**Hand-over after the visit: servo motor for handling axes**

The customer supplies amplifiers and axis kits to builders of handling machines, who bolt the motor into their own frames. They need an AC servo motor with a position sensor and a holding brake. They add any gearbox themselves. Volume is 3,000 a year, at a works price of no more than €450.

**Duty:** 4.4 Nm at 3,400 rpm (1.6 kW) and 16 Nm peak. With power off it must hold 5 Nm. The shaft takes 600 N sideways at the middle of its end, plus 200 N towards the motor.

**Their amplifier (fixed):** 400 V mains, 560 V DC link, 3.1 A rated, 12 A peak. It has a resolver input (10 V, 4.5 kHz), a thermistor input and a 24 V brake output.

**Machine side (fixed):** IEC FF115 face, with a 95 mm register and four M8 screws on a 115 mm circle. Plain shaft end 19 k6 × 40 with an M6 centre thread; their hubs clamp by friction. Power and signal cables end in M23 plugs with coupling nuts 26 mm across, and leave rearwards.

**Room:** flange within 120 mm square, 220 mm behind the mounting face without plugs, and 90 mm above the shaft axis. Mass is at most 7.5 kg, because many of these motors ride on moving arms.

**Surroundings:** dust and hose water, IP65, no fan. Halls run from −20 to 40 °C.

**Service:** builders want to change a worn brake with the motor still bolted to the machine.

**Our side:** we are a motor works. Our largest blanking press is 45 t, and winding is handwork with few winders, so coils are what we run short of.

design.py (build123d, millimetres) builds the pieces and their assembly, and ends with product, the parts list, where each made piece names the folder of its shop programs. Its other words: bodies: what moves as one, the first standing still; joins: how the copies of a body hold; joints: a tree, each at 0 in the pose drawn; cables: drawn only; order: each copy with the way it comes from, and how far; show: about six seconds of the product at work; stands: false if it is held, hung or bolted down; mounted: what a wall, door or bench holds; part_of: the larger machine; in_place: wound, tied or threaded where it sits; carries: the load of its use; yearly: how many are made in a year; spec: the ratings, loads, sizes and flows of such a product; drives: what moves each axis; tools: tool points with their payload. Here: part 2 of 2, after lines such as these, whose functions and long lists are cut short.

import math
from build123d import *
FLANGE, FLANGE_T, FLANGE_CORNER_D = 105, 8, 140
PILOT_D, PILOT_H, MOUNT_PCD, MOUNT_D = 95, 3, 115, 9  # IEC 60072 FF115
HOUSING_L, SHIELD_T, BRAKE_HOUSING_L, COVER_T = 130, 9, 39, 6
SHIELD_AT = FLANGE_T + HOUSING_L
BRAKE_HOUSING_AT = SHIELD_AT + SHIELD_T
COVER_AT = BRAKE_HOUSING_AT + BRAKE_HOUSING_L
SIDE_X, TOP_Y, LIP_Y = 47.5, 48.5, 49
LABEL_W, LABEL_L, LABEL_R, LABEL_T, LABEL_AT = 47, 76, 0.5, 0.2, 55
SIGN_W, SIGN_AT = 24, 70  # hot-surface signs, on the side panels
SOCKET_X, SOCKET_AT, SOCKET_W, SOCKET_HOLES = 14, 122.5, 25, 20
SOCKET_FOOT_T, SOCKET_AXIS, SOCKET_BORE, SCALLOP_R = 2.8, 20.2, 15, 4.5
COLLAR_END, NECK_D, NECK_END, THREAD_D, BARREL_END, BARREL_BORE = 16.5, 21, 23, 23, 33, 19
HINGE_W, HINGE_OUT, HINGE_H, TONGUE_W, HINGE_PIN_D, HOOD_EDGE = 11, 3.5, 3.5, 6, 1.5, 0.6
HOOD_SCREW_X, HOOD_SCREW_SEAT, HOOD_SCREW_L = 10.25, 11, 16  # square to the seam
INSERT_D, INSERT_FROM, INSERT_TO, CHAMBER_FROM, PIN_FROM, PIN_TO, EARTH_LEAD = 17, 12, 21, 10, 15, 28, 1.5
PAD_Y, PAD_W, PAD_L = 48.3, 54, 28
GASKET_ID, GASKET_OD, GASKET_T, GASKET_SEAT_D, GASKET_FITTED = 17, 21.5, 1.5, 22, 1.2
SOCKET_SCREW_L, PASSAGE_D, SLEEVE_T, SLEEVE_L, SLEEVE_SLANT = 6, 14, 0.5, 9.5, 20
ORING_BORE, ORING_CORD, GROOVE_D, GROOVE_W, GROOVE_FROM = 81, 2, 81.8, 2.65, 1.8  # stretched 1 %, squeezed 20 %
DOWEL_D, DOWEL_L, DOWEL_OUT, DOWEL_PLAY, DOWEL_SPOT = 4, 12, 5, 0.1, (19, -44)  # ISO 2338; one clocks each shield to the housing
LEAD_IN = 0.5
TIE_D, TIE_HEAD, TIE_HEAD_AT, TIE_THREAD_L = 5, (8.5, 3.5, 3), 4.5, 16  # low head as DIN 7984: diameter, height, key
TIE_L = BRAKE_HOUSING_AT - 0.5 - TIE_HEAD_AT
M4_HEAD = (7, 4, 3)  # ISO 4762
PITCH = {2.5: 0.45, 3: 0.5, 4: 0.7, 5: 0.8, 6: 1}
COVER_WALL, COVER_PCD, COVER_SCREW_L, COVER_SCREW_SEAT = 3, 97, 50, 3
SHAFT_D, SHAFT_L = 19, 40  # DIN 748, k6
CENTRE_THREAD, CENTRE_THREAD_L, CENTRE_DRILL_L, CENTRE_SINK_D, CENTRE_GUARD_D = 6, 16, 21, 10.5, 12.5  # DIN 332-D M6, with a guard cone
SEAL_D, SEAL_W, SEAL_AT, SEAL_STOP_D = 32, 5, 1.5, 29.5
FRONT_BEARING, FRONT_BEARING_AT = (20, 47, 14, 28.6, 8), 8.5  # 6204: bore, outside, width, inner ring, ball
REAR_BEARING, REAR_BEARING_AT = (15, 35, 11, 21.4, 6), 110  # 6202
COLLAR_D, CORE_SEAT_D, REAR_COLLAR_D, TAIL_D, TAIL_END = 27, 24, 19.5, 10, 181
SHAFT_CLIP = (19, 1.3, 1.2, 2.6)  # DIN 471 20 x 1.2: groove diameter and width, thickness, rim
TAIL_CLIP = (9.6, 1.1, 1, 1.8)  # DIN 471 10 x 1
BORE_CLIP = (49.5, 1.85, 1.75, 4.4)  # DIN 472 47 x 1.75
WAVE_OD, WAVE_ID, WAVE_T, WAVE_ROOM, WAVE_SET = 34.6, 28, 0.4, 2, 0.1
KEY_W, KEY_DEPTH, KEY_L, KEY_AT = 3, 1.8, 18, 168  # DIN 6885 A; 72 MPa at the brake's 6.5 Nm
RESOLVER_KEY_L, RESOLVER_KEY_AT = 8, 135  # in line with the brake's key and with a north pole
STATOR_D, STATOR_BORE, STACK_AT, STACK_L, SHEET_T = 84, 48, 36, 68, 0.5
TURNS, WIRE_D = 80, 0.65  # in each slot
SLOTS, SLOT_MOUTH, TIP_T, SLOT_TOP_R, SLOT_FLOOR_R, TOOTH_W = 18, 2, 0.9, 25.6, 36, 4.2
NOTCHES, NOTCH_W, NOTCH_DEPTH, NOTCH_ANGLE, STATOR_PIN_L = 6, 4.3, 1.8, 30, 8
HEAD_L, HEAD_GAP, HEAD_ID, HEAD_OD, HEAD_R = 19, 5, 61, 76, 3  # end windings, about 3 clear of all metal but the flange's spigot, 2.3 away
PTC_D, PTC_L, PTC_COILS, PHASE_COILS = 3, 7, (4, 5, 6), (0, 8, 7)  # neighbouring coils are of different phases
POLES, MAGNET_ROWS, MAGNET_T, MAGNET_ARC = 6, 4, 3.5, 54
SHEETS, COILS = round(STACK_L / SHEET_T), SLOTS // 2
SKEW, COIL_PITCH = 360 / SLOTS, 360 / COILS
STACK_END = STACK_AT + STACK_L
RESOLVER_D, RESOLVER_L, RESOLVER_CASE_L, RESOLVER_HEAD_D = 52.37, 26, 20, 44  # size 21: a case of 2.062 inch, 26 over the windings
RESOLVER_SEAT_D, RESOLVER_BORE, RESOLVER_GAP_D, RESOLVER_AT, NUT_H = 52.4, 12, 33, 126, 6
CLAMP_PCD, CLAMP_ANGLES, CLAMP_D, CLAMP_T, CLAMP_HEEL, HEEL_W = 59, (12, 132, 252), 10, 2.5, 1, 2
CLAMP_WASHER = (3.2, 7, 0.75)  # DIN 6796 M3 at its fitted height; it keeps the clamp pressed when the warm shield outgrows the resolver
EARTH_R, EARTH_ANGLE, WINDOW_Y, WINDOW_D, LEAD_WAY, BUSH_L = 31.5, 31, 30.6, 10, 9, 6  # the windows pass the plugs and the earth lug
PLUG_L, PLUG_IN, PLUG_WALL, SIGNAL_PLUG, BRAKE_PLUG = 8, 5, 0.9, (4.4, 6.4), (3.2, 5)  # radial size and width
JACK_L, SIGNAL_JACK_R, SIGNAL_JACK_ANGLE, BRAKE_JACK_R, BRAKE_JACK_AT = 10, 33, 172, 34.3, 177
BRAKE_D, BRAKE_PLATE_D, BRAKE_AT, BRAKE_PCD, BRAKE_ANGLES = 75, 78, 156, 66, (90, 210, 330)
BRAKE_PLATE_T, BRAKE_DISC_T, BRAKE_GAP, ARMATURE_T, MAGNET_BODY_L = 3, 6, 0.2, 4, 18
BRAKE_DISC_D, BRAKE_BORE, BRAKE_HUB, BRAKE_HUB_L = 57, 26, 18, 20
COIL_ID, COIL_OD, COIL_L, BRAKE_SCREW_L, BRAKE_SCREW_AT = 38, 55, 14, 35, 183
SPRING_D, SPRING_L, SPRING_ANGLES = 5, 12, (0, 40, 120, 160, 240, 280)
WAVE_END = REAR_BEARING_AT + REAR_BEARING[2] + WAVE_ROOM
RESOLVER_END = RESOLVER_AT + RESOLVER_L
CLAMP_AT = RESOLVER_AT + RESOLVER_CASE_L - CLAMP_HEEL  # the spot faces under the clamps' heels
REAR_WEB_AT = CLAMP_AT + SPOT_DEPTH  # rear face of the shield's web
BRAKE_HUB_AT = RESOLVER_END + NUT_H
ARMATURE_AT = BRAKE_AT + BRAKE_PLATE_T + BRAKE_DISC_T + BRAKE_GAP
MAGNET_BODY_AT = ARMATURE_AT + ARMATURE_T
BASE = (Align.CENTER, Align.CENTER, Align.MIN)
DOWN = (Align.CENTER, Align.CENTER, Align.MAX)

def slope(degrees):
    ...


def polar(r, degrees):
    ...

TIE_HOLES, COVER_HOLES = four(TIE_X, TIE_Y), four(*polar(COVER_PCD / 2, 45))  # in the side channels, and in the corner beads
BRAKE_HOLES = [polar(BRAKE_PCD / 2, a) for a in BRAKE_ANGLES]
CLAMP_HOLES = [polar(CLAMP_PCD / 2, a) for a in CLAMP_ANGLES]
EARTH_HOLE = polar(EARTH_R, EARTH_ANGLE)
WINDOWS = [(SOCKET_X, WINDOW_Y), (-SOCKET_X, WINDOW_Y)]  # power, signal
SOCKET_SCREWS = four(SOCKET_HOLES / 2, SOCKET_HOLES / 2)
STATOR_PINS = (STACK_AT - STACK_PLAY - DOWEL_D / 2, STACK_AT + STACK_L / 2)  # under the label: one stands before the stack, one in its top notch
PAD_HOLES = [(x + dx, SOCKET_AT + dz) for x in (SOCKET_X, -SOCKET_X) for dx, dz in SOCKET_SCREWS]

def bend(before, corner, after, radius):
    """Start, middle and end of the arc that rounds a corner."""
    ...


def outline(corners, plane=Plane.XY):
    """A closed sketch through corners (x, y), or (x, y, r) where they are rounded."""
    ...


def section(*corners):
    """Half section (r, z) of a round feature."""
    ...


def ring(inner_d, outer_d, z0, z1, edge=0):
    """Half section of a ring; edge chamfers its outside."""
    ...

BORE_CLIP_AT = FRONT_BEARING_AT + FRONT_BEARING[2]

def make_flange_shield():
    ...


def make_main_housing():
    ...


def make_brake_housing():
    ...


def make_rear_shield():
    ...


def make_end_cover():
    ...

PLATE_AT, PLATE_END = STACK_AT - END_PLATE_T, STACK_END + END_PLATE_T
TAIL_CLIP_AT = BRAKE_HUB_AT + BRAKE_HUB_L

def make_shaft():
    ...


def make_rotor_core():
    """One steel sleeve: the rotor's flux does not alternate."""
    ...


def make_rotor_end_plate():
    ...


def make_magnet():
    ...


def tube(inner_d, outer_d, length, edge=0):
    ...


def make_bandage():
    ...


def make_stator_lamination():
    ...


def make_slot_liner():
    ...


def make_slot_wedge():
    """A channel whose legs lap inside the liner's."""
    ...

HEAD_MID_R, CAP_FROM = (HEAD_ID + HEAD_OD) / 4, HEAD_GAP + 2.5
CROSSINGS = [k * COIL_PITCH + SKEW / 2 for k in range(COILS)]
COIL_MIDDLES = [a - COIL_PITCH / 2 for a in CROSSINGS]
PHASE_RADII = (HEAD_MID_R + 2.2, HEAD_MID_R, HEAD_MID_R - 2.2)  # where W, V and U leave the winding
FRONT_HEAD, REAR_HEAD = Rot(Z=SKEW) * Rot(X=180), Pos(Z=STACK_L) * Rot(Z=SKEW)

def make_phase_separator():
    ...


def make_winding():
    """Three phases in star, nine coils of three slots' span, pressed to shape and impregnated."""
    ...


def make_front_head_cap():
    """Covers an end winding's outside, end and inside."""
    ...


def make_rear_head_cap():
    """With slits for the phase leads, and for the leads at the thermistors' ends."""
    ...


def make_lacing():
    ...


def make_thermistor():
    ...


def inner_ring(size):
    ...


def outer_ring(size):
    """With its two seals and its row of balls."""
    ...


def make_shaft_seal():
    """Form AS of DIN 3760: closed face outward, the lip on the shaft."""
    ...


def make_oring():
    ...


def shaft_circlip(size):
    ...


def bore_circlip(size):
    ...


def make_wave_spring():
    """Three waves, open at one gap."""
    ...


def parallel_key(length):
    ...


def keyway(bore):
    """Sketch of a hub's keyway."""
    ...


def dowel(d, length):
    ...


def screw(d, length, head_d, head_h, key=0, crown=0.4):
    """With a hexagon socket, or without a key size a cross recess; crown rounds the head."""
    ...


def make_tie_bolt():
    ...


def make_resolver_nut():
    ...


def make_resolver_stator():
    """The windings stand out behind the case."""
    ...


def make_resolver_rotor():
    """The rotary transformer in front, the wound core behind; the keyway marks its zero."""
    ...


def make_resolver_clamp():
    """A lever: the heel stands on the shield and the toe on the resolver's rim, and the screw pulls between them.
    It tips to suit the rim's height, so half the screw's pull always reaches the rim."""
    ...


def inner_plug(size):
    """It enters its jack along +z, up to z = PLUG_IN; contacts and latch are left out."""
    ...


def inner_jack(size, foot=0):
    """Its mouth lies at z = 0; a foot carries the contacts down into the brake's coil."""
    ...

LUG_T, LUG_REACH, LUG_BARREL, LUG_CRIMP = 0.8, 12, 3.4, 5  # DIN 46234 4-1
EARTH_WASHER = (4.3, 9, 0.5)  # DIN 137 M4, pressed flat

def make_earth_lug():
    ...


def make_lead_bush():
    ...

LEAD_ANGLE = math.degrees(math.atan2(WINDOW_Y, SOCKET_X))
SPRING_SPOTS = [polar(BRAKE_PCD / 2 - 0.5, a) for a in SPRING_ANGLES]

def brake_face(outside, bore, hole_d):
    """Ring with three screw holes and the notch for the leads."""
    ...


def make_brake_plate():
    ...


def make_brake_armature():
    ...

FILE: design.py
def make_brake_magnet():
    seat_z = BRAKE_SCREW_AT - MAGNET_BODY_AT
    with BuildPart() as body:
        extrude(brake_face(BRAKE_D, BRAKE_BORE, 4.3), MAGNET_BODY_L)
        revolve(ring(COIL_ID, COIL_OD, 0, COIL_L), Axis.Z, mode=Mode.SUBTRACT)
        with Locations(*SPRING_SPOTS):
            Cylinder(SPRING_D / 2 + 0.2, SPRING_L, align=BASE, mode=Mode.SUBTRACT)
        with Locations(*[(x, y, seat_z) for x, y in BRAKE_HOLES]):
            Cylinder(7.5 / 2, MAGNET_BODY_L, align=BASE, mode=Mode.SUBTRACT)
        with PolarLocations(COIL_OD / 2, 1, LEAD_ANGLE):
            Box(LEAD_WAY, LEAD_WAY - 1, COIL_L, align=BASE, mode=Mode.SUBTRACT)
    return body.part


def make_brake_coil():
    return tube(COIL_ID, COIL_OD, COIL_L - 0.5)


def make_brake_spring():
    return tube(SPRING_D - 2, SPRING_D, SPRING_L)


def make_brake_disc():
    with BuildPart() as disc:
        with BuildSketch():
            Circle(BRAKE_DISC_D / 2)
            RectangleRounded(BRAKE_HUB + 0.04, BRAKE_HUB + 0.04, 3, mode=Mode.SUBTRACT)
        extrude(amount=BRAKE_DISC_T)
        chamfer(disc.faces().sort_by(Axis.Z)[0].inner_wires()[0].edges(), LEAD_IN)
    return disc.part


def make_brake_hub():
    with BuildPart() as hub:
        with BuildSketch():
            RectangleRounded(BRAKE_HUB, BRAKE_HUB, 3)
            Circle(TAIL_D / 2, mode=Mode.SUBTRACT)
        extrude(amount=BRAKE_HUB_L)
        chamfer(hub.faces().sort_by(Axis.Z)[-1].outer_wire().edges(), 2 * LEAD_IN)
        chamfer(hub.faces().sort_by(Axis.Z)[0].inner_wires()[0].edges(), 0.3)
        extrude(keyway(TAIL_D), BRAKE_HUB_L, mode=Mode.SUBTRACT)
    return hub.part


# ---------------------------------------------------------------- sockets: z up from the gasket, barrel toward +y
SOCKET_H = SOCKET_AXIS + SOCKET_W / 2
BARREL = Plane((0, 0, SOCKET_AXIS), x_dir=(-1, 0, 0), z_dir=(0, 1, 0))
SEAM = Pos(Z=SOCKET_AXIS) * Rot(X=-45)
HINGE = Pos(0, -SOCKET_W / 2 - HINGE_OUT / 2, SOCKET_H - HINGE_H / 2) * Rot(Y=90)
HOOD_SCREWS = [SEAM * Pos(X=x) for x in (HOOD_SCREW_X, -HOOD_SCREW_X)]
HOOD_TAP_L, HOOD_SEAL_T, HOOD_SEAL_SET = 5.6, 1, 0.2
POWER_PINS, EARTH_PIN = {"U": (-5, 1.5), "V": (0, 5.2), "W": (5, 1.5)}, (0, 0)  # over 3 from each other and from the shell
AUX_PINS = [polar(5.5, a) for a in (252, 288, 215, 325)]  # the first two feed the brake
SIGNAL_PINS = [polar(5.5, 70 + 40 * k) for k in range(9)] + [polar(2.2, 90 + 120 * k) for k in range(3)]


def elbow():
    half, scallop = SOCKET_W / 2, SOCKET_W - SOCKET_HOLES + 2 * SCALLOP_R
    with BuildPart() as body:
        with BuildSketch():
            RectangleRounded(SOCKET_W, SOCKET_W, 2)
        extrude(amount=SOCKET_H)
        with BuildSketch(Plane.XY.offset(SOCKET_FOOT_T)), Locations((half, -half), (-half, -half)):
            RectangleRounded(scallop, scallop, SCALLOP_R)
        extrude(amount=SOCKET_H, mode=Mode.SUBTRACT)
        with BuildSketch(Plane.XY.offset(SOCKET_AXIS + 5)), Locations((half, half), (-half, half)):
            RectangleRounded(scallop, scallop, SCALLOP_R)
        extrude(amount=SOCKET_H, mode=Mode.SUBTRACT)
        fillet(body.edges().group_by(Axis.Z)[-1], HOOD_EDGE)
        revolve(BARREL * section((0, 5), (half - 0.3, 5), (half - 0.3, half + 1), (half + 0.2, half + 1, 0.3), (half + 0.2, COLLAR_END, 0.5), (0, COLLAR_END)), Axis(BARREL.origin, BARREL.z_dir))
        with BuildSketch(HINGE), Locations((0, 1)):
            RectangleRounded(HINGE_H, HINGE_OUT + 2, 1.2)
        extrude(amount=HINGE_W / 2, both=True)
        with Locations(HINGE):
            Cylinder(HINGE_PIN_D / 2, HINGE_W, mode=Mode.SUBTRACT)
        Cylinder(SOCKET_BORE / 2, SOCKET_AXIS + SOCKET_BORE / 2 + 0.5, align=BASE, mode=Mode.SUBTRACT)
        revolve(BARREL * section((0, 0), (SOCKET_BORE / 2 - 0.2, 0), (SOCKET_BORE / 2 - 0.2, INSERT_FROM), (NECK_D / 2, INSERT_FROM), (NECK_D / 2, COLLAR_END), (0, COLLAR_END)),
                Axis(BARREL.origin, BARREL.z_dir), mode=Mode.SUBTRACT)
    return body.part


def hood_room():
    """All that lies above the slanting seam, and the tongue between the hinge's cheeks."""
    half, top = SOCKET_W / 2, SOCKET_H + 1
    front, rear, tip = half - 1.5, half + 1.5, -half - HINGE_OUT - 1
    with BuildPart() as room:
        extrude(outline([(-front, top), (-front, SOCKET_AXIS + front), (rear, SOCKET_AXIS - rear), (BARREL_END, SOCKET_AXIS - rear), (BARREL_END, top)], Plane.YZ), SOCKET_W, both=True)
        extrude(outline([(tip, top), (tip, SOCKET_AXIS), (-half, SOCKET_AXIS), (-half, SOCKET_AXIS + front), (-front, SOCKET_AXIS + front), (-front, top)], Plane.YZ), TONGUE_W / 2, both=True)
    return room.part


def make_hood_seal():
    """It lies in a groove of the base's seam, and stands proud of it until the hood is shut."""
    r = SOCKET_BORE / 2
    with BuildPart() as seal:
        with BuildSketch(Plane.XY.offset(HOOD_SEAL_SET - HOOD_SEAL_T)):
            Ellipse(r + 1.2, r + 5.3)
            Ellipse(r + 0.3, r + 4.4, mode=Mode.SUBTRACT)
        extrude(amount=HOOD_SEAL_T)
    return seal.part


def make_socket_base():
    with BuildPart() as base:
        add(elbow())
        add(hood_room(), mode=Mode.SUBTRACT)
        with BuildSketch(Plane.XY.offset(SOCKET_FOOT_T)), Locations((SOCKET_W / 2, SOCKET_W / 2), (-SOCKET_W / 2, SOCKET_W / 2)):
            RectangleRounded(SOCKET_W - SOCKET_HOLES + 6, SOCKET_W - SOCKET_HOLES + 6, 3)
        extrude(amount=SOCKET_AXIS, mode=Mode.SUBTRACT)
        with Locations(*SOCKET_SCREWS):
            Cylinder(3.2 / 2, SOCKET_FOOT_T, align=BASE, mode=Mode.SUBTRACT)
        with Locations(*HOOD_SCREWS):
            Cylinder(2.5 / 2, HOOD_TAP_L, align=DOWN, mode=Mode.SUBTRACT)
        add(SEAM * make_hood_seal(), mode=Mode.SUBTRACT)
    return base.part


def make_socket_hood():
    with BuildPart() as hood:
        add(elbow())
        add(hood_room(), mode=Mode.INTERSECT)
        with Locations(*HOOD_SCREWS):
            Cylinder(4.4 / 2, HOOD_SCREW_SEAT, align=BASE)
            Cylinder(2.7 / 2, HOOD_SCREW_SEAT, align=BASE, mode=Mode.SUBTRACT)
            with Locations((0, 0, HOOD_SCREW_SEAT)):
                Cylinder(4.9 / 2, SOCKET_W, align=BASE, mode=Mode.SUBTRACT)
    return hood.part


def make_socket_barrel():
    neck, thread = NECK_D / 2, THREAD_D / 2
    with BuildPart() as barrel:
        revolve(section((INSERT_D / 2, INSERT_FROM), (neck, INSERT_FROM), (neck, COLLAR_END), (neck + 0.6, COLLAR_END), (neck + 0.6, NECK_END - 2), (neck - 0.2, NECK_END - 1.5), (neck - 0.2, NECK_END - 0.5),
                        (thread, NECK_END), (thread, BARREL_END - 0.6), (thread - 0.6, BARREL_END), (BARREL_BORE / 2, BARREL_END), (BARREL_BORE / 2, INSERT_TO), (INSERT_D / 2, INSERT_TO)), Axis.Z)
        with Locations((0, -BARREL_BORE / 2, INSERT_TO)):  # keys the plug
            Box(2, 2, BARREL_END - INSERT_TO - 1, align=BASE)
    return barrel.part


COLLAR_L, EARTH_STRIP = 2, (1, 0.5, 19)  # the crimp collars; the strip's width, thickness and place


def earth_strip():
    wide, thick, z = EARTH_STRIP
    with BuildPart() as strip:
        with Locations((0, 0, z)):
            Box(wide, INSERT_D, thick, align=(Align.CENTER, Align.MAX, Align.MIN))
        Cylinder(INSERT_D / 2, INSERT_TO, align=BASE, mode=Mode.INTERSECT)
    return strip.part


def insert(thick_pins, thin_pins):
    """Each contact's crimp lies 5 deep in a chamber of its own."""
    with BuildPart() as part:
        revolve(section((0, CHAMBER_FROM), (SOCKET_BORE / 2 - 0.25, CHAMBER_FROM), (SOCKET_BORE / 2 - 0.25, INSERT_FROM), (INSERT_D / 2, INSERT_FROM), (INSERT_D / 2, INSERT_TO), (0, INSERT_TO)), Axis.Z)
        for d, spots in ((2, thick_pins), (1, thin_pins)):
            for spot in spots:
                with Locations(spot):
                    Cylinder(d / 2, INSERT_TO, align=BASE, mode=Mode.SUBTRACT)
                    Cylinder(d / 2 + 0.3, PIN_FROM + COLLAR_L, align=BASE, mode=Mode.SUBTRACT)
        if EARTH_PIN in thick_pins:
            add(earth_strip(), mode=Mode.SUBTRACT)
    return part.part


def pin(d, tip=PIN_TO):
    with BuildPart() as part:
        revolve(section((0, PIN_FROM), (d / 2 + 0.3, PIN_FROM), (d / 2 + 0.3, PIN_FROM + COLLAR_L), (d / 2, PIN_FROM + COLLAR_L), (d / 2, tip, 0.4 * d), (0, tip)), Axis.Z)
    return part.part


def make_earth_pin():
    """It makes first, and its strip earths the shell."""
    with BuildPart() as part:
        add(pin(2, PIN_TO + EARTH_LEAD))
        add(earth_strip())
    return part.part


def make_socket_gasket():
    return tube(GASKET_ID, GASKET_OD, GASKET_T)


def make_socket_sleeve():
    """Lines the passage under a socket; its lower end is cut to the slant of the bore."""
    with BuildPart() as sleeve:
        revolve(ring(PASSAGE_D - 2 * SLEEVE_T, PASSAGE_D, -2 * SLEEVE_L, 0), Axis.Z)
        split(bisect_by=Plane((0, 0, -SLEEVE_L), z_dir=(slope(SLEEVE_SLANT), 0, 1)), keep=Keep.TOP)
    return sleeve.part


def make_rating_label():
    with BuildPart() as label:
        with BuildSketch():
            RectangleRounded(LABEL_W, LABEL_L, LABEL_R)
        extrude(amount=LABEL_T)
    return label.part


def make_heat_sign():
    """A yellow triangle; its black print is drawn as openings, which show the black paint behind."""
    half, high = SIGN_W / 2, SIGN_W * math.sqrt(3) / 4
    wave = [(0, -4.6), (0.7, -3, 1), (-0.7, 0, 1), (0, 1.6)]
    with BuildPart() as sign:
        with BuildSketch():
            add(outline([(-half, -high, 1.5), (half, -high, 1.5), (0, high, 1.5)]))
            with Locations((0, -6.6)):
                Rectangle(11, 1.2, mode=Mode.SUBTRACT)
            with Locations((-2.8, 0), (0, 0), (2.8, 0)):
                add(outline([(x - 0.45, *more) for x, *more in wave] + [(x + 0.45, *more) for x, *more in reversed(wave)]), mode=Mode.SUBTRACT)
        extrude(amount=LABEL_T)
    return sign.part


# ---------------------------------------------------------------- places
MOTOR = Plane((0, 0, FLANGE / 2), x_dir=(-1, 0, 0), z_dir=(0, 1, 0)).location
FORWARD = Rot(X=180)
PIN_Y = PAD_Y + SOCKET_AXIS
GROOVE_MID = GROOVE_FROM + GROOVE_W / 2
STATOR_TURN = -SKEW / 2  # brings a notch to the top at the stack's middle
HEAD_END = STACK_END + HEAD_L
PTC_ANGLES, PHASE_ANGLES = ([STATOR_TURN + SKEW + COIL_MIDDLES[k] for k in coils] for coils in (PTC_COILS, PHASE_COILS))
EARTH_RUN, BRAKE_RUN = WINDOW_Y - 0.6, WINDOW_Y + 2  # heights of the leads in the shield's window
LUG_ANGLE = math.degrees(math.atan2(EARTH_RUN - EARTH_HOLE[1], SOCKET_X - EARTH_HOLE[0]))
SIGNAL_JACK = Rot(Z=SIGNAL_JACK_ANGLE) * Pos(SIGNAL_JACK_R, -JACK_L / 3, REAR_WEB_AT + SIGNAL_PLUG[1] / 2 + PLUG_WALL) * Rot(X=-90)
BRAKE_JACK = Rot(Z=LEAD_ANGLE) * Pos(BRAKE_JACK_R, 0, BRAKE_JACK_AT)


def at(station, x=0, y=0, angle=0):
    return MOTOR * Pos(x, y, station) * Rot(Z=angle)


def on_top(station, x, height):
    return Pos(-x, station, FLANGE / 2 + height)


def in_socket(x, spot=(0, 0)):
    return at(SOCKET_AT, x + spot[0], PIN_Y + spot[1])


if __name__ == "__main__":
    stator_sheet, magnet, end_plate = make_stator_lamination(), make_magnet(), make_rotor_end_plate()
    liner, wedge, paper, lacing, thermistor = make_slot_liner(), make_slot_wedge(), make_phase_separator(), make_lacing(), make_thermistor()
    stator, shield_dowel, stator_pin = at(STACK_AT, angle=STATOR_TURN), dowel(DOWEL_D, DOWEL_L), dowel(DOWEL_D, STATOR_PIN_L)
    sockets, hood_seal, hinge_pin, hood_screw = [on_top(SOCKET_AT, x, PAD_Y) for x, _ in WINDOWS], make_hood_seal(), dowel(HINGE_PIN_D, HINGE_W + 1), screw(2.5, HOOD_SCREW_L, 4.5, 2.5, 2, 0.25)
    oring, clamp, bush, brake_spring, gasket = make_oring(), make_resolver_clamp(), make_lead_bush(), make_brake_spring(), make_socket_gasket()
    base, hood, barrel, power_pin, signal_pin = make_socket_base(), make_socket_hood(), make_socket_barrel(), pin(2), pin(1)
    tie_bolt, cover_screw, brake_screw = make_tie_bolt(), screw(4, COVER_SCREW_L, *M4_HEAD), screw(4, BRAKE_SCREW_L, *M4_HEAD)
    clamp_screw, socket_screw, sleeve = screw(3, 10, 5.5, 3, 2.5), screw(3, SOCKET_SCREW_L, 5.6, 2.4, crown=1.3), make_socket_sleeve()
    clamp_washer = tube(*CLAMP_WASHER)  # its cone is drawn flat
    heat_sign = make_heat_sign()
    assembly = Compound(children=[
        at(0) * make_flange_shield(),  # Flange shield-1
        at(FLANGE_T) * make_main_housing(),  # Main housing-1
        at(SHIELD_AT) * make_rear_shield(),  # Rear shield-1
        at(BRAKE_HOUSING_AT) * make_brake_housing(),  # Brake housing-1
        at(COVER_AT) * make_end_cover(),  # End cover-1
        *[at(TIE_HEAD_AT, x, y) * FORWARD * tie_bolt for x, y in TIE_HOLES],  # Tie bolt
        *[at(COVER_AT + COVER_SCREW_SEAT, x, y) * cover_screw for x, y in COVER_HOLES],  # Cover screw
        *[at(z) * oring for z in (FLANGE_T + GROOVE_MID, SHIELD_AT - GROOVE_MID, BRAKE_HOUSING_AT + GROOVE_MID, COVER_AT - GROOVE_MID)],  # O-ring
        on_top(LABEL_AT, 0, TOP_Y) * make_rating_label(),  # Rating label-1
        *[Plane((side * SIDE_X, SIGN_AT, FLANGE / 2), x_dir=(0, side, 0), z_dir=(side, 0, 0)).location * heat_sign for side in (-1, 1)],  # Heat sign
        *[at(z, *DOWEL_SPOT) * shield_dowel for z in (FLANGE_T - DOWEL_OUT, SHIELD_AT + DOWEL_OUT - DOWEL_L)],  # Shield dowel
        *[on_top(z, 0, TOP_Y - 0.1 - STATOR_PIN_L) * stator_pin for z in STATOR_PINS],  # Stator pin
        *[stator * Pos(Z=k * SHEET_T) * Rot(Z=SKEW * (k + 0.5) / SHEETS) * stator_sheet for k in range(SHEETS)],  # Stator lamination
        *[stator * Rot(Z=k * 360 / SLOTS) * liner for k in range(SLOTS)],  # Slot liner
        *[stator * Rot(Z=k * 360 / SLOTS) * wedge for k in range(SLOTS)],  # Slot wedge
        stator * make_winding(),  # Stator winding-1
        *[stator * head * Rot(Z=a) * paper for head in (FRONT_HEAD, REAR_HEAD) for a in CROSSINGS],  # Phase separator
        stator * FRONT_HEAD * make_front_head_cap(),  # Front head cap-1
        stator * REAR_HEAD * make_rear_head_cap(),  # Rear head cap-1
        *[stator * head * lacing for head in (FRONT_HEAD, REAR_HEAD)],  # Lacing
        *[at(HEAD_END - PTC_D, *polar(HEAD_MID_R, a), a) * thermistor for a in PTC_ANGLES],  # Thermistor
        at(0) * make_shaft(),  # Shaft-1
        at(STACK_AT) * make_rotor_core(),  # Rotor core-1
        at(STACK_AT) * FORWARD * end_plate,  # Rotor end plate-1
        at(STACK_END) * end_plate,  # Rotor end plate-2
        *[at(STACK_AT + row * STACK_L / MAGNET_ROWS, angle=90 + k * 360 / POLES) * magnet for row in range(MAGNET_ROWS) for k in range(POLES)],  # Rotor magnet
        at(PLATE_AT + 0.5) * make_bandage(),  # Bandage-1
        at(SEAL_AT) * make_shaft_seal(),  # Shaft seal-1
        at(FRONT_BEARING_AT) * inner_ring(FRONT_BEARING),  # Front bearing inner ring-1
        at(FRONT_BEARING_AT) * outer_ring(FRONT_BEARING),  # Front bearing outer ring-1
        at(FRONT_BEARING_AT - SHAFT_CLIP[2]) * shaft_circlip(SHAFT_CLIP),  # Shaft circlip-1
        at(BORE_CLIP_AT) * bore_circlip(BORE_CLIP),  # Bore circlip-1
        at(REAR_BEARING_AT) * inner_ring(REAR_BEARING),  # Rear bearing inner ring-1
        at(REAR_BEARING_AT) * outer_ring(REAR_BEARING),  # Rear bearing outer ring-1
        at(WAVE_END - WAVE_ROOM) * make_wave_spring(),  # Wave spring-1
        at(RESOLVER_AT) * make_resolver_stator(),  # Resolver stator-1
        at(RESOLVER_AT) * make_resolver_rotor(),  # Resolver rotor-1
        on_top(RESOLVER_KEY_AT, 0, RESOLVER_BORE / 2 - KEY_DEPTH) * Rot(Z=90) * parallel_key(RESOLVER_KEY_L),  # Resolver key-1
        at(RESOLVER_END) * make_resolver_nut(),  # Resolver nut-1
        *[at(CLAMP_AT, *polar(CLAMP_PCD / 2, a), a) * clamp for a in CLAMP_ANGLES],  # Resolver clamp
        *[at(CLAMP_AT + CLAMP_HEEL + CLAMP_T, x, y) * clamp_washer for x, y in CLAMP_HOLES],  # Clamp washer
        *[at(CLAMP_AT + CLAMP_HEEL + CLAMP_T + CLAMP_WASHER[2], x, y) * clamp_screw for x, y in CLAMP_HOLES],  # Clamp screw
        MOTOR * SIGNAL_JACK * inner_jack(SIGNAL_PLUG),  # Resolver jack-1
        MOTOR * SIGNAL_JACK * inner_plug(SIGNAL_PLUG),  # Resolver plug-1
        *[at(REAR_WEB_AT - BUSH_L, x, y) * bush for x, y in WINDOWS],  # Lead bush
        at(REAR_WEB_AT, *EARTH_HOLE, LUG_ANGLE) * make_earth_lug(),  # Earth lug-1
        at(REAR_WEB_AT + LUG_T, *EARTH_HOLE) * tube(*EARTH_WASHER),  # Earth washer-1
        at(REAR_WEB_AT + LUG_T + EARTH_WASHER[2], *EARTH_HOLE) * screw(4, 8, *M4_HEAD),  # Earth screw-1
        on_top(KEY_AT, 0, TAIL_D / 2 - KEY_DEPTH) * Rot(Z=90) * parallel_key(KEY_L),  # Key-1
        at(BRAKE_HUB_AT) * make_brake_hub(),  # Brake hub-1
        at(TAIL_CLIP_AT) * shaft_circlip(TAIL_CLIP),  # Hub circlip-1
        at(BRAKE_AT) * make_brake_plate(),  # Brake plate-1
        at(BRAKE_AT + BRAKE_PLATE_T + BRAKE_GAP / 2) * make_brake_disc(),  # Brake disc-1
        at(ARMATURE_AT) * make_brake_armature(),  # Brake armature-1
        at(MAGNET_BODY_AT) * make_brake_magnet(),  # Brake magnet body-1
        at(MAGNET_BODY_AT + 0.5) * make_brake_coil(),  # Brake coil-1
        *[at(MAGNET_BODY_AT, x, y) * brake_spring for x, y in SPRING_SPOTS],  # Brake spring
        MOTOR * BRAKE_JACK * inner_jack(BRAKE_PLUG, BRAKE_JACK_R - COIL_OD / 2),  # Brake jack-1
        MOTOR * BRAKE_JACK * inner_plug(BRAKE_PLUG),  # Brake plug-1
        *[at(BRAKE_SCREW_AT, x, y) * brake_screw for x, y in BRAKE_HOLES],  # Brake screw
        *[on_top(SOCKET_AT, x, PAD_Y - GASKET_FITTED) * Rot(Z=180 * (x > 0)) * sleeve for x, _ in WINDOWS],  # Socket sleeve
        *[on_top(SOCKET_AT, x, PAD_Y - GASKET_FITTED) * gasket for x, _ in WINDOWS],  # Socket gasket
        *[place * base for place in sockets],  # Socket base
        *[on_top(z, x, PAD_Y + SOCKET_FOOT_T) * socket_screw for x, z in PAD_HOLES],  # Socket screw
        *[place * SEAM * hood_seal for place in sockets],  # Hood seal
        *[place * hood for place in sockets],  # Socket hood
        *[place * HINGE * Pos(Z=-(HINGE_W + 1) / 2) * hinge_pin for place in sockets],  # Hinge pin
        *[place * hole * Pos(Z=HOOD_SCREW_SEAT) * hood_screw for place in sockets for hole in HOOD_SCREWS],  # Hood screw
        *[in_socket(x) * barrel for x, _ in WINDOWS],  # Socket barrel
        in_socket(SOCKET_X) * insert([*POWER_PINS.values(), EARTH_PIN], AUX_PINS),  # Power insert-1
        in_socket(-SOCKET_X) * insert([], SIGNAL_PINS),  # Signal insert-1
        *[in_socket(SOCKET_X, spot) * power_pin for spot in POWER_PINS.values()],  # Power pin
        in_socket(SOCKET_X, EARTH_PIN) * make_earth_pin(),  # Earth pin-1
        *[in_socket(SOCKET_X, spot) * signal_pin for spot in AUX_PINS],  # Signal pin
        *[in_socket(-SOCKET_X, spot) * signal_pin for spot in SIGNAL_PINS],  # Signal pin
    ])


# ---------------------------------------------------------------- leads
def spot(x, y, station):
    return Vector(-x, station, FLANGE / 2 + y)


def lead(d, colour, *corners):
    """A wire through corners (x, y, station), each rounded to three and a half diameters."""
    way = [spot(*c) for c in corners]
    points = [(way[0], way[1] - way[0])]
    for before, corner, after in zip(way, way[1:], way[2:]):
        if (corner - before).get_angle(after - corner) > 1:
            start, middle, end = bend(before, corner, after, 3.5 * d)
            points += [(start, corner - before), (middle, end - start), (end, after - corner)]
    points.append((way[-1], way[-1] - way[-2]))
    return {"d": d, "finish": colour + " plastic", "through": [["frame", [round(v, 2) for v in p], [round(v, 3) for v in u.normalized()]] for p, u in points]}


# The sockets are wired while the housing's rear end is open. The leads that run along the end winding are the slack for that, and are tied back afterwards.
PIN_AT, ON_HEAD = SOCKET_AT + PIN_FROM, HEAD_END + 1.9


def round_head(r, a0, a1, z=ON_HEAD):
    """Corners along the rear end winding, from one angle to another."""
    count = max(1, round(abs(a1 - a0) / 20))
    return [(*polar(r, a0 + (a1 - a0) * k / count), z) for k in range(count + 1)]


def to_pin(x, lane, socket_x, pin_spot, top_lane):
    """Corners up the passage at x and station lane, across in the elbow, and into a contact's chamber."""
    px, py = socket_x + pin_spot[0], PIN_Y + pin_spot[1]
    return [(x, PAD_Y, lane), (px, PAD_Y + 10, top_lane), (px, py, top_lane), (px, py, PIN_AT)]


def on_jack(place, x, y, z):
    return tuple((place * Pos(x, y, z)).position)


def phase_lead(k, name, colour):
    r, a, x = PHASE_RADII[k], PHASE_ANGLES[k] - 360 * (PHASE_ANGLES[k] > 180), SOCKET_X + 2.5 * (1 - k)
    turn = math.degrees(math.acos(x / r))
    return lead(1.8, colour, (*polar(r, a - 2), HEAD_END), *round_head(r, a + 10, turn), *to_pin(x, ON_HEAD, SOCKET_X, POWER_PINS[name], ON_HEAD - 1))


def earth_lead():
    x, y, z, lane = SOCKET_X, EARTH_RUN, REAR_WEB_AT + LUG_BARREL / 2 + 0.1, ON_HEAD + 2.2
    dx, dy = polar(LUG_REACH, LUG_ANGLE)
    return lead(1.8, "green", (EARTH_HOLE[0] + dx, EARTH_HOLE[1] + dy, z), (x, y, z), (x, y, lane), *to_pin(x, lane, SOCKET_X, EARTH_PIN, lane - 0.8))


def brake_lead(k, colour):
    """From the brake's plug, with a bow of slack, along the brake's notch to the power socket."""
    side, lane, back = 1 - 2 * k, ON_HEAD + 2.6, PLUG_IN - PLUG_L
    x = SOCKET_X - 1.7 * side
    bow = [on_jack(BRAKE_JACK, rise, side, back - run) for rise, run in ((0, 0), (0, 2), (5.5, 7), (0, 13))]
    return lead(1.1, colour, *bow, (x, BRAKE_RUN, REAR_WEB_AT + 5), (x, BRAKE_RUN, lane), *to_pin(x, lane, SOCKET_X, AUX_PINS[k], lane - 0.5))


def resolver_lead(k, colour):
    """From the resolver's windings to its jack; the bend lets the stator turn 5 degrees each way."""
    column, row = k % 3 - 1, k // 3 - 0.5
    z, r = REAR_WEB_AT + 3.6 - 1.4 * column, RESOLVER_HEAD_D / 2
    start = [(*polar(u, SIGNAL_JACK_ANGLE + a), z) for u, a in ((r, 62 - 8 * row), (r + 3 - 1.4 * row, 48), (r + 3 - 1.4 * row, 31 - 3 * row))]
    return lead(0.9, colour, *start, *[on_jack(SIGNAL_JACK, -2 * row, 2 * column, JACK_L + run) for run in (2.7, 0)])


def resolver_pigtail(k, colour):
    """From the resolver's plug, round a clamp and through the window to the signal socket."""
    column, row, back = k % 3 - 1, k // 3 - 0.5, PLUG_IN - PLUG_L
    x, y, z, lane = -SOCKET_X - 1.4 * column, WINDOW_Y - 1.6 * row, REAR_WEB_AT + 5.5 - 1.4 * column, ON_HEAD + 2 - 1.4 * row
    start = [on_jack(SIGNAL_JACK, -2 * row, 2 * column, back - run) for run in (0, 2)]
    past = [(*polar(36 - 1.4 * row, CLAMP_ANGLES[1] + a), z) for a in (10, -3)]
    pin_spot = SIGNAL_PINS[((6, 5, 4), (7, 10, 3))[k // 3][k % 3]]
    return lead(0.9, colour, *start, *past, (x, y, z), (x, y, lane), *to_pin(x, lane, -SOCKET_X, pin_spot, lane - 1.4))


PTC_EXIT, PTC_RUN = math.degrees((PTC_L / 2 - 0.5) / HEAD_MID_R), ON_HEAD - 0.3
PTC_OUT_R, PTC_BACK_R = HEAD_MID_R - 0.7, HEAD_MID_R + 0.7

def off_bead(r, a, way):
    """Corners from a thermistor's end up through its slit."""
    return [(*polar(r, a + way * PTC_EXIT), HEAD_END), (*polar(r, a + way * (PTC_EXIT + 6)), PTC_RUN)]


def thermistor_link(a, b):
    return lead(1.2, "blue", *off_bead(PTC_OUT_R, a, 1), *off_bead(PTC_OUT_R, b, -1)[::-1])


def thermistor_lead(k, r, a):
    """From the first or the last bead of the chain to the signal socket."""
    x = -SOCKET_X + 2 - 4 * k
    run = round_head(r + k, a - 24, math.degrees(math.acos(x / (r + k))), PTC_RUN)
    return lead(1.2, "blue", *off_bead(r, a, -1), *run, *to_pin(x, PTC_RUN, -SOCKET_X, SIGNAL_PINS[k], PTC_RUN - 2))


# ---------------------------------------------------------------- product
def named(piece, count):
    return [f"{piece}-{k + 1}" for k in range(count)]


def made(folder, material, finish, **more):
    return {"folder": folder, "material": material, "finish": finish, **more}


def bought(name, material, finish, **more):
    return {"bought": name, "material": material, "finish": finish, **more}


def put(copies, way, travel):
    return {"put": [copies] if isinstance(copies, str) else copies, "from": way, "travel": travel}


def each(copies, way, travel):
    return [put(copy, way, travel) for copy in copies]


FRONT, REAR, ABOVE, SEAM_UP = [0, -1, 0], [0, 1, 0], [0, 0, 1], [0, 1, 1]
STATOR_SHEETS, MAGNETS = named("Stator lamination", SHEETS), named("Rotor magnet", POLES * MAGNET_ROWS)
LINERS, WEDGES, SEPARATORS = named("Slot liner", SLOTS), named("Slot wedge", SLOTS), named("Phase separator", 2 * COILS)
HEAD_CAPS, RESOLVER_COLOURS = ["Front head cap-1", "Rear head cap-1"], ("red", "yellow", "white", "black", "blue", "brown")
BRAKE = "spring-applied holding brake 24 V DC 14 W, 6.5 Nm"
RESOLVER = "frameless resolver size 21, two-pole, 10 V 4.5 kHz, ratio 0.5"
SOCKET = "angled flange socket M23 x 1, 630 V 20 A, IP67"
BRAKE_PARTS = ["Brake plate-1", "Brake disc-1", "Brake armature-1", "Brake magnet body-1", "Brake coil-1", "Brake jack-1", *named("Brake spring", len(SPRING_ANGLES))]
SMALL_PINS = named("Signal pin", len(AUX_PINS) + len(SIGNAL_PINS))
HOODS = [["Socket hood-1", "Socket barrel-1", "Power insert-1", *named("Power pin", len(POWER_PINS)), "Earth pin-1", *SMALL_PINS[:len(AUX_PINS)]],
         ["Socket hood-2", "Socket barrel-2", "Signal insert-1", *SMALL_PINS[len(AUX_PINS):]]]

product = {
    "name": "AC servo motor, 105 mm flange, with resolver and holding brake",
    "yearly": 3000,
    "part_of": "servo axis of a handling machine",
    "stands": False,
    "mounted": ["Flange shield-1"],
    "pieces": {
        "Flange shield": made("flange_shield", "aluminium A380", "aluminium"),  # its edge is painted black with the housing
        "Main housing": made("main_housing", "aluminium 6063-T6", "black paint"),
        "Rear shield": made("rear_shield", "aluminium A380", "black paint",
                            threads=[{"male": False, "d": TIE_D, "pitch": PITCH[TIE_D], "from": [x, y, 0], "to": [x, y, SHIELD_T]} for x, y in TIE_HOLES]),
        "Brake housing": made("brake_housing", "aluminium 6063-T6", "black paint"),
        "End cover": made("end_cover", "aluminium A380", "black paint"),
        "Shaft": made("shaft", "steel C45", "steel", threads=[{"male": True, "d": RESOLVER_BORE, "pitch": 1, "from": [0, 0, BRAKE_HUB_AT], "to": [0, 0, RESOLVER_END - 0.3]}]),
        "Stator lamination": made("stator_lamination", "electrical steel M400-50A", "steel"),  # EN 10106, fully annealed
        "Rotor core": made("rotor_core", "free-cutting steel 11SMnPb30", "steel"),
        "Rotor end plate": made("rotor_end_plate", "aluminium 6061-T6", "aluminium"),
        "Tie bolt": made("tie_bolt", "bolt steel 23MnB4", "blackened steel", threads=[{"male": True, "d": TIE_D, "pitch": PITCH[TIE_D], "from": [0, 0, TIE_THREAD_L - TIE_L], "to": [0, 0, -TIE_L]}]),
        "Socket gasket": made("socket_gasket", "rubber FKM", "black rubber"),
        "Rating label": made("rating_label", "PET", "white plastic"),
        "Stator winding": bought(f"enamelled copper wire {WIRE_D} mm, class H, nine coils of {TURNS} turns in star, for a 560 V DC link, 3.1 A", "copper", "copper",
                                 grams=580),  # the wire is bought; wire and resin are one solid
        "Slot liner": bought("aramid and polyester slot insulation 0.25 mm", "PET", "#e8dfb8 plastic", grams=0.5, flexible=True),  # PET stands for the laminate
        "Slot wedge": bought("formed aramid slot closure 0.25 mm, class H", "PET", "#d8c890 plastic", grams=0.3, flexible=True),  # PET stands for aramid paper
        "Phase separator": bought("aramid phase insulation 0.25 mm, class H", "PET", "#e8dfb8 plastic", grams=0.1, flexible=True),  # PET stands for aramid paper
        "Front head cap": bought("formed aramid end-winding cap 0.3 mm, class H", "PET", "#e8dfb8 plastic", grams=2, flexible=True),  # PET stands for aramid paper
        "Rear head cap": bought("formed aramid end-winding cap 0.3 mm with lead slits, class H", "PET", "#e8dfb8 plastic", grams=2, flexible=True),
        "Lacing": bought("polyester lacing tape 2 mm", "fabric", "#e6d58a plastic", grams=1),
        "Thermistor": bought("PTC thermistor 155 C, DIN 44082, bead and leads with reinforced insulation to IEC 61800-5-1, tested at 4 kV", "PET", "blue plastic", grams=0.2),  # PET stands for a sleeved ceramic bead
        "Rotor magnet": bought("NdFeB arc magnet N38UH, nickel-plated", "steel", "nickel", grams=9),
        "Bandage": bought("glass-fibre banding tape with epoxy", "fabric", "#d9cf9a plastic", grams=7),
        "Front bearing inner ring": {"bought": "BEARING 6204"},  # order both bearings with C3 clearance, and with seals and grease for 150 C
        "Front bearing outer ring": {"bought": "BEARING 6204"},
        "Rear bearing inner ring": {"bought": "BEARING 6202"},
        "Rear bearing outer ring": {"bought": "BEARING 6202"},
        "Shaft seal": bought(f"radial shaft seal {FRONT_BEARING[0]}x{SEAL_D}x{SEAL_W}, form AS", "rubber FKM", "#14281c rubber", grams=4),
        "O-ring": {"bought": f"ORING {ORING_BORE}x{ORING_CORD}", "material": "rubber FKM"},
        "Shaft circlip": bought("circlip DIN 471 20x1.2", "spring steel", "blackened steel", flexible=True),
        "Hub circlip": bought("circlip DIN 471 10x1", "spring steel", "blackened steel", flexible=True),
        "Bore circlip": bought("circlip DIN 472 47x1.75", "spring steel", "blackened steel", flexible=True),
        "Wave spring": bought("bearing preload wave spring for a 35 bore, free height 4.5, 90 N at 2", "spring steel", "blackened steel", flexible=True),
        "Key": bought(f"parallel key DIN 6885 A {KEY_W}x{KEY_W}x{KEY_L}", "steel C45", "steel"),
        "Resolver key": bought(f"parallel key DIN 6885 A {KEY_W}x{KEY_W}x{RESOLVER_KEY_L}", "steel C45", "steel"),
        "Shield dowel": {"bought": f"ISO2338 {DOWEL_D}x{DOWEL_L}"},
        "Stator pin": {"bought": f"ISO2338 {DOWEL_D}x{STATOR_PIN_L}"},
        "Resolver stator": bought(RESOLVER, "steel", "steel", inside="copper", grams=120),
        "Resolver rotor": bought(RESOLVER, "steel", "copper", grams=60),
        "Resolver nut": {"bought": "ISO4035 M12x1"},
        "Resolver clamp": bought("synchro clamp for M3", "stainless steel 304", "stainless steel"),
        "Resolver jack": bought("keyed in-line jack, 2 x 3 poles at 2 mm, 3 A, 150 C", "PPS-GF40", "white plastic", grams=0.8),
        "Resolver plug": bought("keyed latching plug, 2 x 3 poles at 2 mm, 3 A, 150 C", "PPS-GF40", "white plastic", grams=0.5),
        "Brake plug": bought("keyed latching plug, 2 poles at 2 mm, 3 A, 150 C", "PPS-GF40", "white plastic", grams=0.3),
        "Brake jack": bought(BRAKE, "PPS-GF40", "white plastic", grams=0.6),
        "Brake plate": bought(BRAKE, "steel", "zinc steel", grams=80),
        "Brake armature": bought(BRAKE, "steel", "zinc steel", grams=110),
        "Brake magnet body": bought(BRAKE, "steel", "zinc steel", grams=340),
        "Brake coil": bought(BRAKE, "copper", "copper", grams=95),
        "Brake spring": bought(BRAKE, "spring steel", "steel", grams=1),
        "Brake disc": bought(BRAKE, "phenolic laminate", "#4a4038 plastic", grams=30),
        "Brake hub": bought(f"square driving hub {BRAKE_HUB} x {BRAKE_HUB_L}, bore {TAIL_D} with keyway", "steel", "steel", grams=36),
        "Socket base": bought(SOCKET, "zinc", "black paint", grams=30,
                              threads=[{"male": False, "d": 2.5, "pitch": PITCH[2.5], "from": list(hole.position), "to": list((hole * Pos(Z=-HOOD_TAP_L)).position)} for hole in HOOD_SCREWS]),
        "Hood seal": bought(SOCKET, "rubber FKM", "black rubber", grams=0.1),
        "Hinge pin": bought(SOCKET, "stainless steel 304", "stainless steel", grams=0.2),
        "Hood screw": {"bought": f"ISO4762 M2.5x{HOOD_SCREW_L}", "finish": "nickel"},
        "Socket hood": bought(SOCKET, "zinc", "black paint", grams=35),
        "Socket barrel": bought(SOCKET, "brass C360", "nickel", grams=18),
        "Power insert": bought(SOCKET, "PA6-GF30 V0", "black plastic", grams=3),
        "Signal insert": bought(SOCKET, "PA6-GF30 V0", "black plastic", grams=3),
        "Power pin": bought(SOCKET, "brass C360", "gold", grams=0.4),
        "Earth pin": bought(SOCKET, "brass C360", "gold", grams=0.45),
        "Signal pin": bought(SOCKET, "brass C360", "gold", grams=0.11),
        "Lead bush": bought(f"silicone sleeving {LEAD_WAY} x {SLEEVE_T}, class H", "silicone", "#b5482a rubber", grams=0.1),
        "Socket sleeve": bought(f"silicone sleeving {PASSAGE_D - 2 * SLEEVE_T:g} x {SLEEVE_T}, class H", "silicone", "#b5482a rubber", grams=0.3),
        "Earth lug": bought("ring terminal DIN 46234 4-1", "copper", "tin"),
        "Cover screw": {"bought": f"ISO4762 M4x{COVER_SCREW_L}", "finish": "blackened steel"},
        "Brake screw": {"bought": f"ISO4762 M4x{BRAKE_SCREW_L}"},
        "Clamp washer": bought("conical spring washer DIN 6796 M3, free height 0.85", "spring steel", "blackened steel"),
        "Clamp screw": {"bought": "ISO4762 M3x10"},
        "Earth washer": {"bought": "DIN137 M4"},
        "Earth screw": {"bought": "ISO4762 M4x8"},
        "Socket screw": {"bought": f"ISO7045 M3x{SOCKET_SCREW_L}", "finish": "blackened steel"},
        "Heat sign": bought(f"self-adhesive hot-surface sign ISO 7010 W017, {SIGN_W} mm, polyester, for 150 C", "PET", "yellow plastic"),
    },
    "bodies": {
        "frame": ["Flange shield-1"],
        "rotor": ["Shaft-1", "Rotor core-1", *named("Rotor end plate", 2), *MAGNETS, "Bandage-1", "Front bearing inner ring-1", "Rear bearing inner ring-1", "Shaft circlip-1",
                  "Resolver rotor-1", "Resolver key-1", "Resolver nut-1", "Key-1", "Brake hub-1", "Brake disc-1", "Hub circlip-1"],
    },
    "joins": [
        *[[sheet, "Main housing-1", "press"] for sheet in STATOR_SHEETS],  # shrunk on at 150 C; when heat eases the fit, the stator pins hold the stack
        *[[a, b, "glue"] for a, b in zip(STATOR_SHEETS, STATOR_SHEETS[1:])],  # stacking adhesive, baked; an insulating coat keeps them apart
        *[[part, "Main housing-1", "press"] for part in named("Stator pin", 2) + named("Shield dowel", 2)],
        *[[part, "Stator winding-1", "glue"] for part in LINERS + WEDGES + SEPARATORS + HEAD_CAPS + named("Thermistor", 3)],  # impregnating resin
        *[[liner, STATOR_SHEETS[0], "glue"] for liner in LINERS],  # the resin bonds each to every sheet
        *[[tape, cap, "glue"] for tape, cap in zip(named("Lacing", 2), HEAD_CAPS)],  # laced round head and cap, then set in the same resin
        *[[part, "Shaft-1", "press"] for part in ["Rotor core-1", *named("Rotor end plate", 2)]],  # on the knurl
        *[[part, "Shaft-1", "press"] for part in ("Front bearing inner ring-1", "Rear bearing inner ring-1", "Brake hub-1")],
        *[[magnet, "Rotor core-1", "glue"] for magnet in MAGNETS],
        *[["Bandage-1", plate, "glue"] for plate in named("Rotor end plate", 2)],  # it is cured onto the magnets too
        ["Shaft seal-1", "Flange shield-1", "press"],  # its rubber jacket is 0.2 over the bore and drawn as fitted
        *[[bush, "Rear shield-1", "glue"] for bush in named("Lead bush", 2)],  # silicone adhesive
        *[[part, "Main housing-1", "glue"] for part in named("Socket sleeve", 2)],  # silicone adhesive
        ["Resolver jack-1", "Rear shield-1", "glue"],  # a bead of silicone adhesive
        ["Rating label-1", "Main housing-1", "glue"],
        *[[sign, "Main housing-1", "glue"] for sign in named("Heat sign", 2)],
        # The tie bolts, the resolver's nut and the clamp, brake and socket screws are set with threadlocker, which isn't listed
    ],
    "joints": [{"name": "shaft", "type": "hinge", "on": "frame", "moves": "rotor", "at": list(spot(0, 0, FRONT_BEARING_AT)), "axis": FRONT}],
    "drives": [{"joint": "shaft", "by": ["Stator winding-1", "Rotor magnet-1"], "rated": 4.4, "peak": 16, "speed": 3400 * 6, "brake": True}],
    "tools": [{"on": "Shaft-1", "at": list(spot(0, 0, -SHAFT_L / 2)), "payload_kg": 60}],  # the shaft's rated radial load, as a weight
    "carries": [{"on": ["Shaft-1"], "newtons": 600}, {"on": ["Shaft-1"], "newtons": 200, "way": REAR}],
    # Rails, all from the amplifier in its cabinet:
    #   motor: three phases from a 560 V DC link, 3.1 A rated, 12 A peak; power socket U, V, W and earth; leads of 1 mm2
    #   brake: 24 V DC, 0.6 A from the brake output; two small pins of the power socket; leads of 0.25 mm2 to a plug on the brake
    #   resolver: 10 V at 4.5 kHz, 50 mA excitation, sine and cosine to the resolver input; six pins of the signal socket; leads of 0.14 mm2 to a plug on the rear shield
    #   thermistors: three in series, one in each phase, to the temperature input, 2.5 V; two pins of the signal socket; double-insulated leads, outside the head's cap
    #   earth: the leading pin; its strip earths the socket, which is screwed to the main housing, and its lead ends in a lug on the rear shield; joint faces are masked from the paint
    #   protection: the amplifier has the mains fuses and the overcurrent trip, and switches off when a thermistor trips
    #   stop: the amplifier's safe stop takes off the phases and the brake's 24 V, and the springs close the brake
    "cables": [
        phase_lead(0, "W", "orange"), phase_lead(1, "V", "yellow"), phase_lead(2, "U", "red"), earth_lead(), brake_lead(0, "red"), brake_lead(1, "black"),
        *[run(k, colour) for run in (resolver_lead, resolver_pigtail) for k, colour in enumerate(RESOLVER_COLOURS)],
        thermistor_lead(0, PTC_OUT_R, PTC_ANGLES[0]), thermistor_lead(1, PTC_BACK_R, PTC_ANGLES[-1]), *[thermistor_link(a, b) for a, b in zip(PTC_ANGLES, PTC_ANGLES[1:])],
    ],
    "order": [
        {"group": "stator", "steps": [
            {"put": STATOR_SHEETS[:1]}, *each(STATOR_SHEETS[1:], REAR, 2),  # pressed and gauged to its length within 0.3, coats and adhesive included; sheets are taken off to suit
            # liners and wedges are pushed along the skewed slots
            {"put": LINERS, "in_place": "threaded"}, {"put": ["Stator winding-1"], "in_place": "wound"}, {"put": WEDGES, "in_place": "threaded"},
            put(SEPARATORS[:COILS], FRONT, 20), put(SEPARATORS[COILS:], REAR, 20), put(named("Thermistor", 3), REAR, 10),
            put(HEAD_CAPS[0], FRONT, 20), put(HEAD_CAPS[1], REAR, 20), {"put": named("Lacing", 2), "in_place": "tied"}]},
        {"group": "rotor", "steps": [
            {"put": ["Shaft-1"]}, put("Rotor end plate-1", REAR, 155), put("Rotor core-1", REAR, 150), put("Rotor end plate-2", REAR, 85),
            # the gluing jig spaces the magnets, and takes its angle from the resolver's keyway
            *[put(magnet, list(spot(*polar(1, 90 + k * 360 / POLES), 0) - spot(0, 0, 0)), 15) for k, magnet in enumerate(MAGNETS)],
            {"put": ["Bandage-1"], "in_place": "wound"}, put(["Rear bearing inner ring-1", "Rear bearing outer ring-1"], REAR, 75), put("Resolver key-1", ABOVE, 10)]},
        {"group": "drive end", "steps": [
            {"put": ["Flange shield-1"]}, put(["Front bearing inner ring-1", "Front bearing outer ring-1"], REAR, 25), put("Bore circlip-1", REAR, 10), put("O-ring-1", REAR, 25),
            put("@rotor", REAR, 75), put("Shaft circlip-1", FRONT, 55), put("Shaft seal-1", FRONT, 55)]},  # the seal goes on over a thimble with a 15 degree cone
        {"group": "rear end", "steps": [{"put": ["Rear shield-1"]}, put("O-ring-2", FRONT, 30), put("O-ring-3", REAR, 15), put(named("Lead bush", 2), REAR, 20), put("Wave spring-1", FRONT, 20)]},
        {"group": "cover", "steps": [{"put": ["End cover-1"]}, put("O-ring-4", FRONT, 10)]},  # all four O-rings are greased
        {"put": ["@stator"]}, put("Main housing-1", REAR, 125), put(named("Stator pin", 2), ABOVE, 15), put("Shield dowel-1", FRONT, 15), put("Shield dowel-2", REAR, 15),
        # With both ends still open, all leads go up through the passages and into the inserts; the two plugs and the earth lug hang out at the rear.
        put(named("Socket sleeve", 2), ABOVE, 20), put(named("Socket gasket", 2), ABOVE, 10), put(named("Socket base", 2), ABOVE, 10), put(named("Socket screw", 8), ABOVE, 45),
        put(named("Hood seal", 2), SEAM_UP, 10), *[put(hood, ABOVE, 30) for hood in HOODS], put("Hinge pin-1", [-1, 0, 0], 20), put("Hinge pin-2", [1, 0, 0], 20), put(named("Hood screw", 4), SEAM_UP, 25),
        put("@drive end", FRONT, 185), put("@rear end", REAR, 75),  # plugs and lug pass through the shield's windows as it goes on
        put(named("Tie bolt", 4), FRONT, TIE_L + 15),  # crosswise, to 3 Nm: 1.1 kN each is left at -20 C, and 6.3 kN is reached at 110 C
        put("Earth lug-1", REAR, 20), put("Earth washer-1", REAR, 20), put("Earth screw-1", REAR, 25),
        put(["Resolver stator-1", "Resolver rotor-1"], REAR, 60), put("Resolver nut-1", REAR, 35),
        {"group": "resolver plug", "steps": [{"put": ["Resolver jack-1"]}, put("Resolver plug-1", list(spot(*polar(1, SIGNAL_JACK_ANGLE - 90), 0) - spot(0, 0, 0)), PLUG_L)]},
        put("@resolver plug", REAR, 20), put(named("Resolver clamp", 3), REAR, 20), put(named("Clamp washer", 3), REAR, 20),
        # Commutation is set here: direct current from U to V locks the rotor, the resolver's stator is turned to null, and the screws are drawn to 0.3 Nm.
        # Key, stator pin and dowel have already brought it within 5 degrees.
        put(named("Clamp screw", 3), REAR, 25),
        put("Key-1", ABOVE, 10), put("Brake hub-1", REAR, 30), put("Hub circlip-1", REAR, 10),  # the hub is warmed to 100 C
        put(BRAKE_PARTS, REAR, 35), put(named("Brake screw", 3), REAR, 45), put("Brake plug-1", FRONT, PLUG_L),  # once the disc is on the hub, the brake turns with the shaft until its holes meet
        put("Brake housing-1", REAR, 45), put("@cover", REAR, 15),
        put(named("Cover screw", 4), REAR, COVER_SCREW_L + 10),  # to 1.5 Nm
        put("Rating label-1", ABOVE, 10),
        put("Heat sign-1", [-1, 0, 0], 10), put("Heat sign-2", [1, 0, 0], 10),
    ],
    "show": [{"move": {"shaft": 720}, "seconds": 2}, {"move": {"shaft": 630}, "seconds": 0.7}, {"move": {"shaft": 540}, "seconds": 0.7}, {"move": {"shaft": -360}, "seconds": 1.8}, {"move": {"shaft": 0}, "seconds": 1}],
    "spec": {
        "grams": 6600,
        "size": [FLANGE, SHAFT_L + COVER_AT + COVER_SCREW_SEAT + M4_HEAD[1], None],
        "volts": 400, "watts": 1600, "ip": 65,
        "mates": [["Flange shield-1", f"PCD {MOUNT_PCD}"], ["Shaft-1", f"M{CENTRE_THREAD}"]],
        "loads": [{"joint": "shaft", "newton_metres": 16}],
    },
}
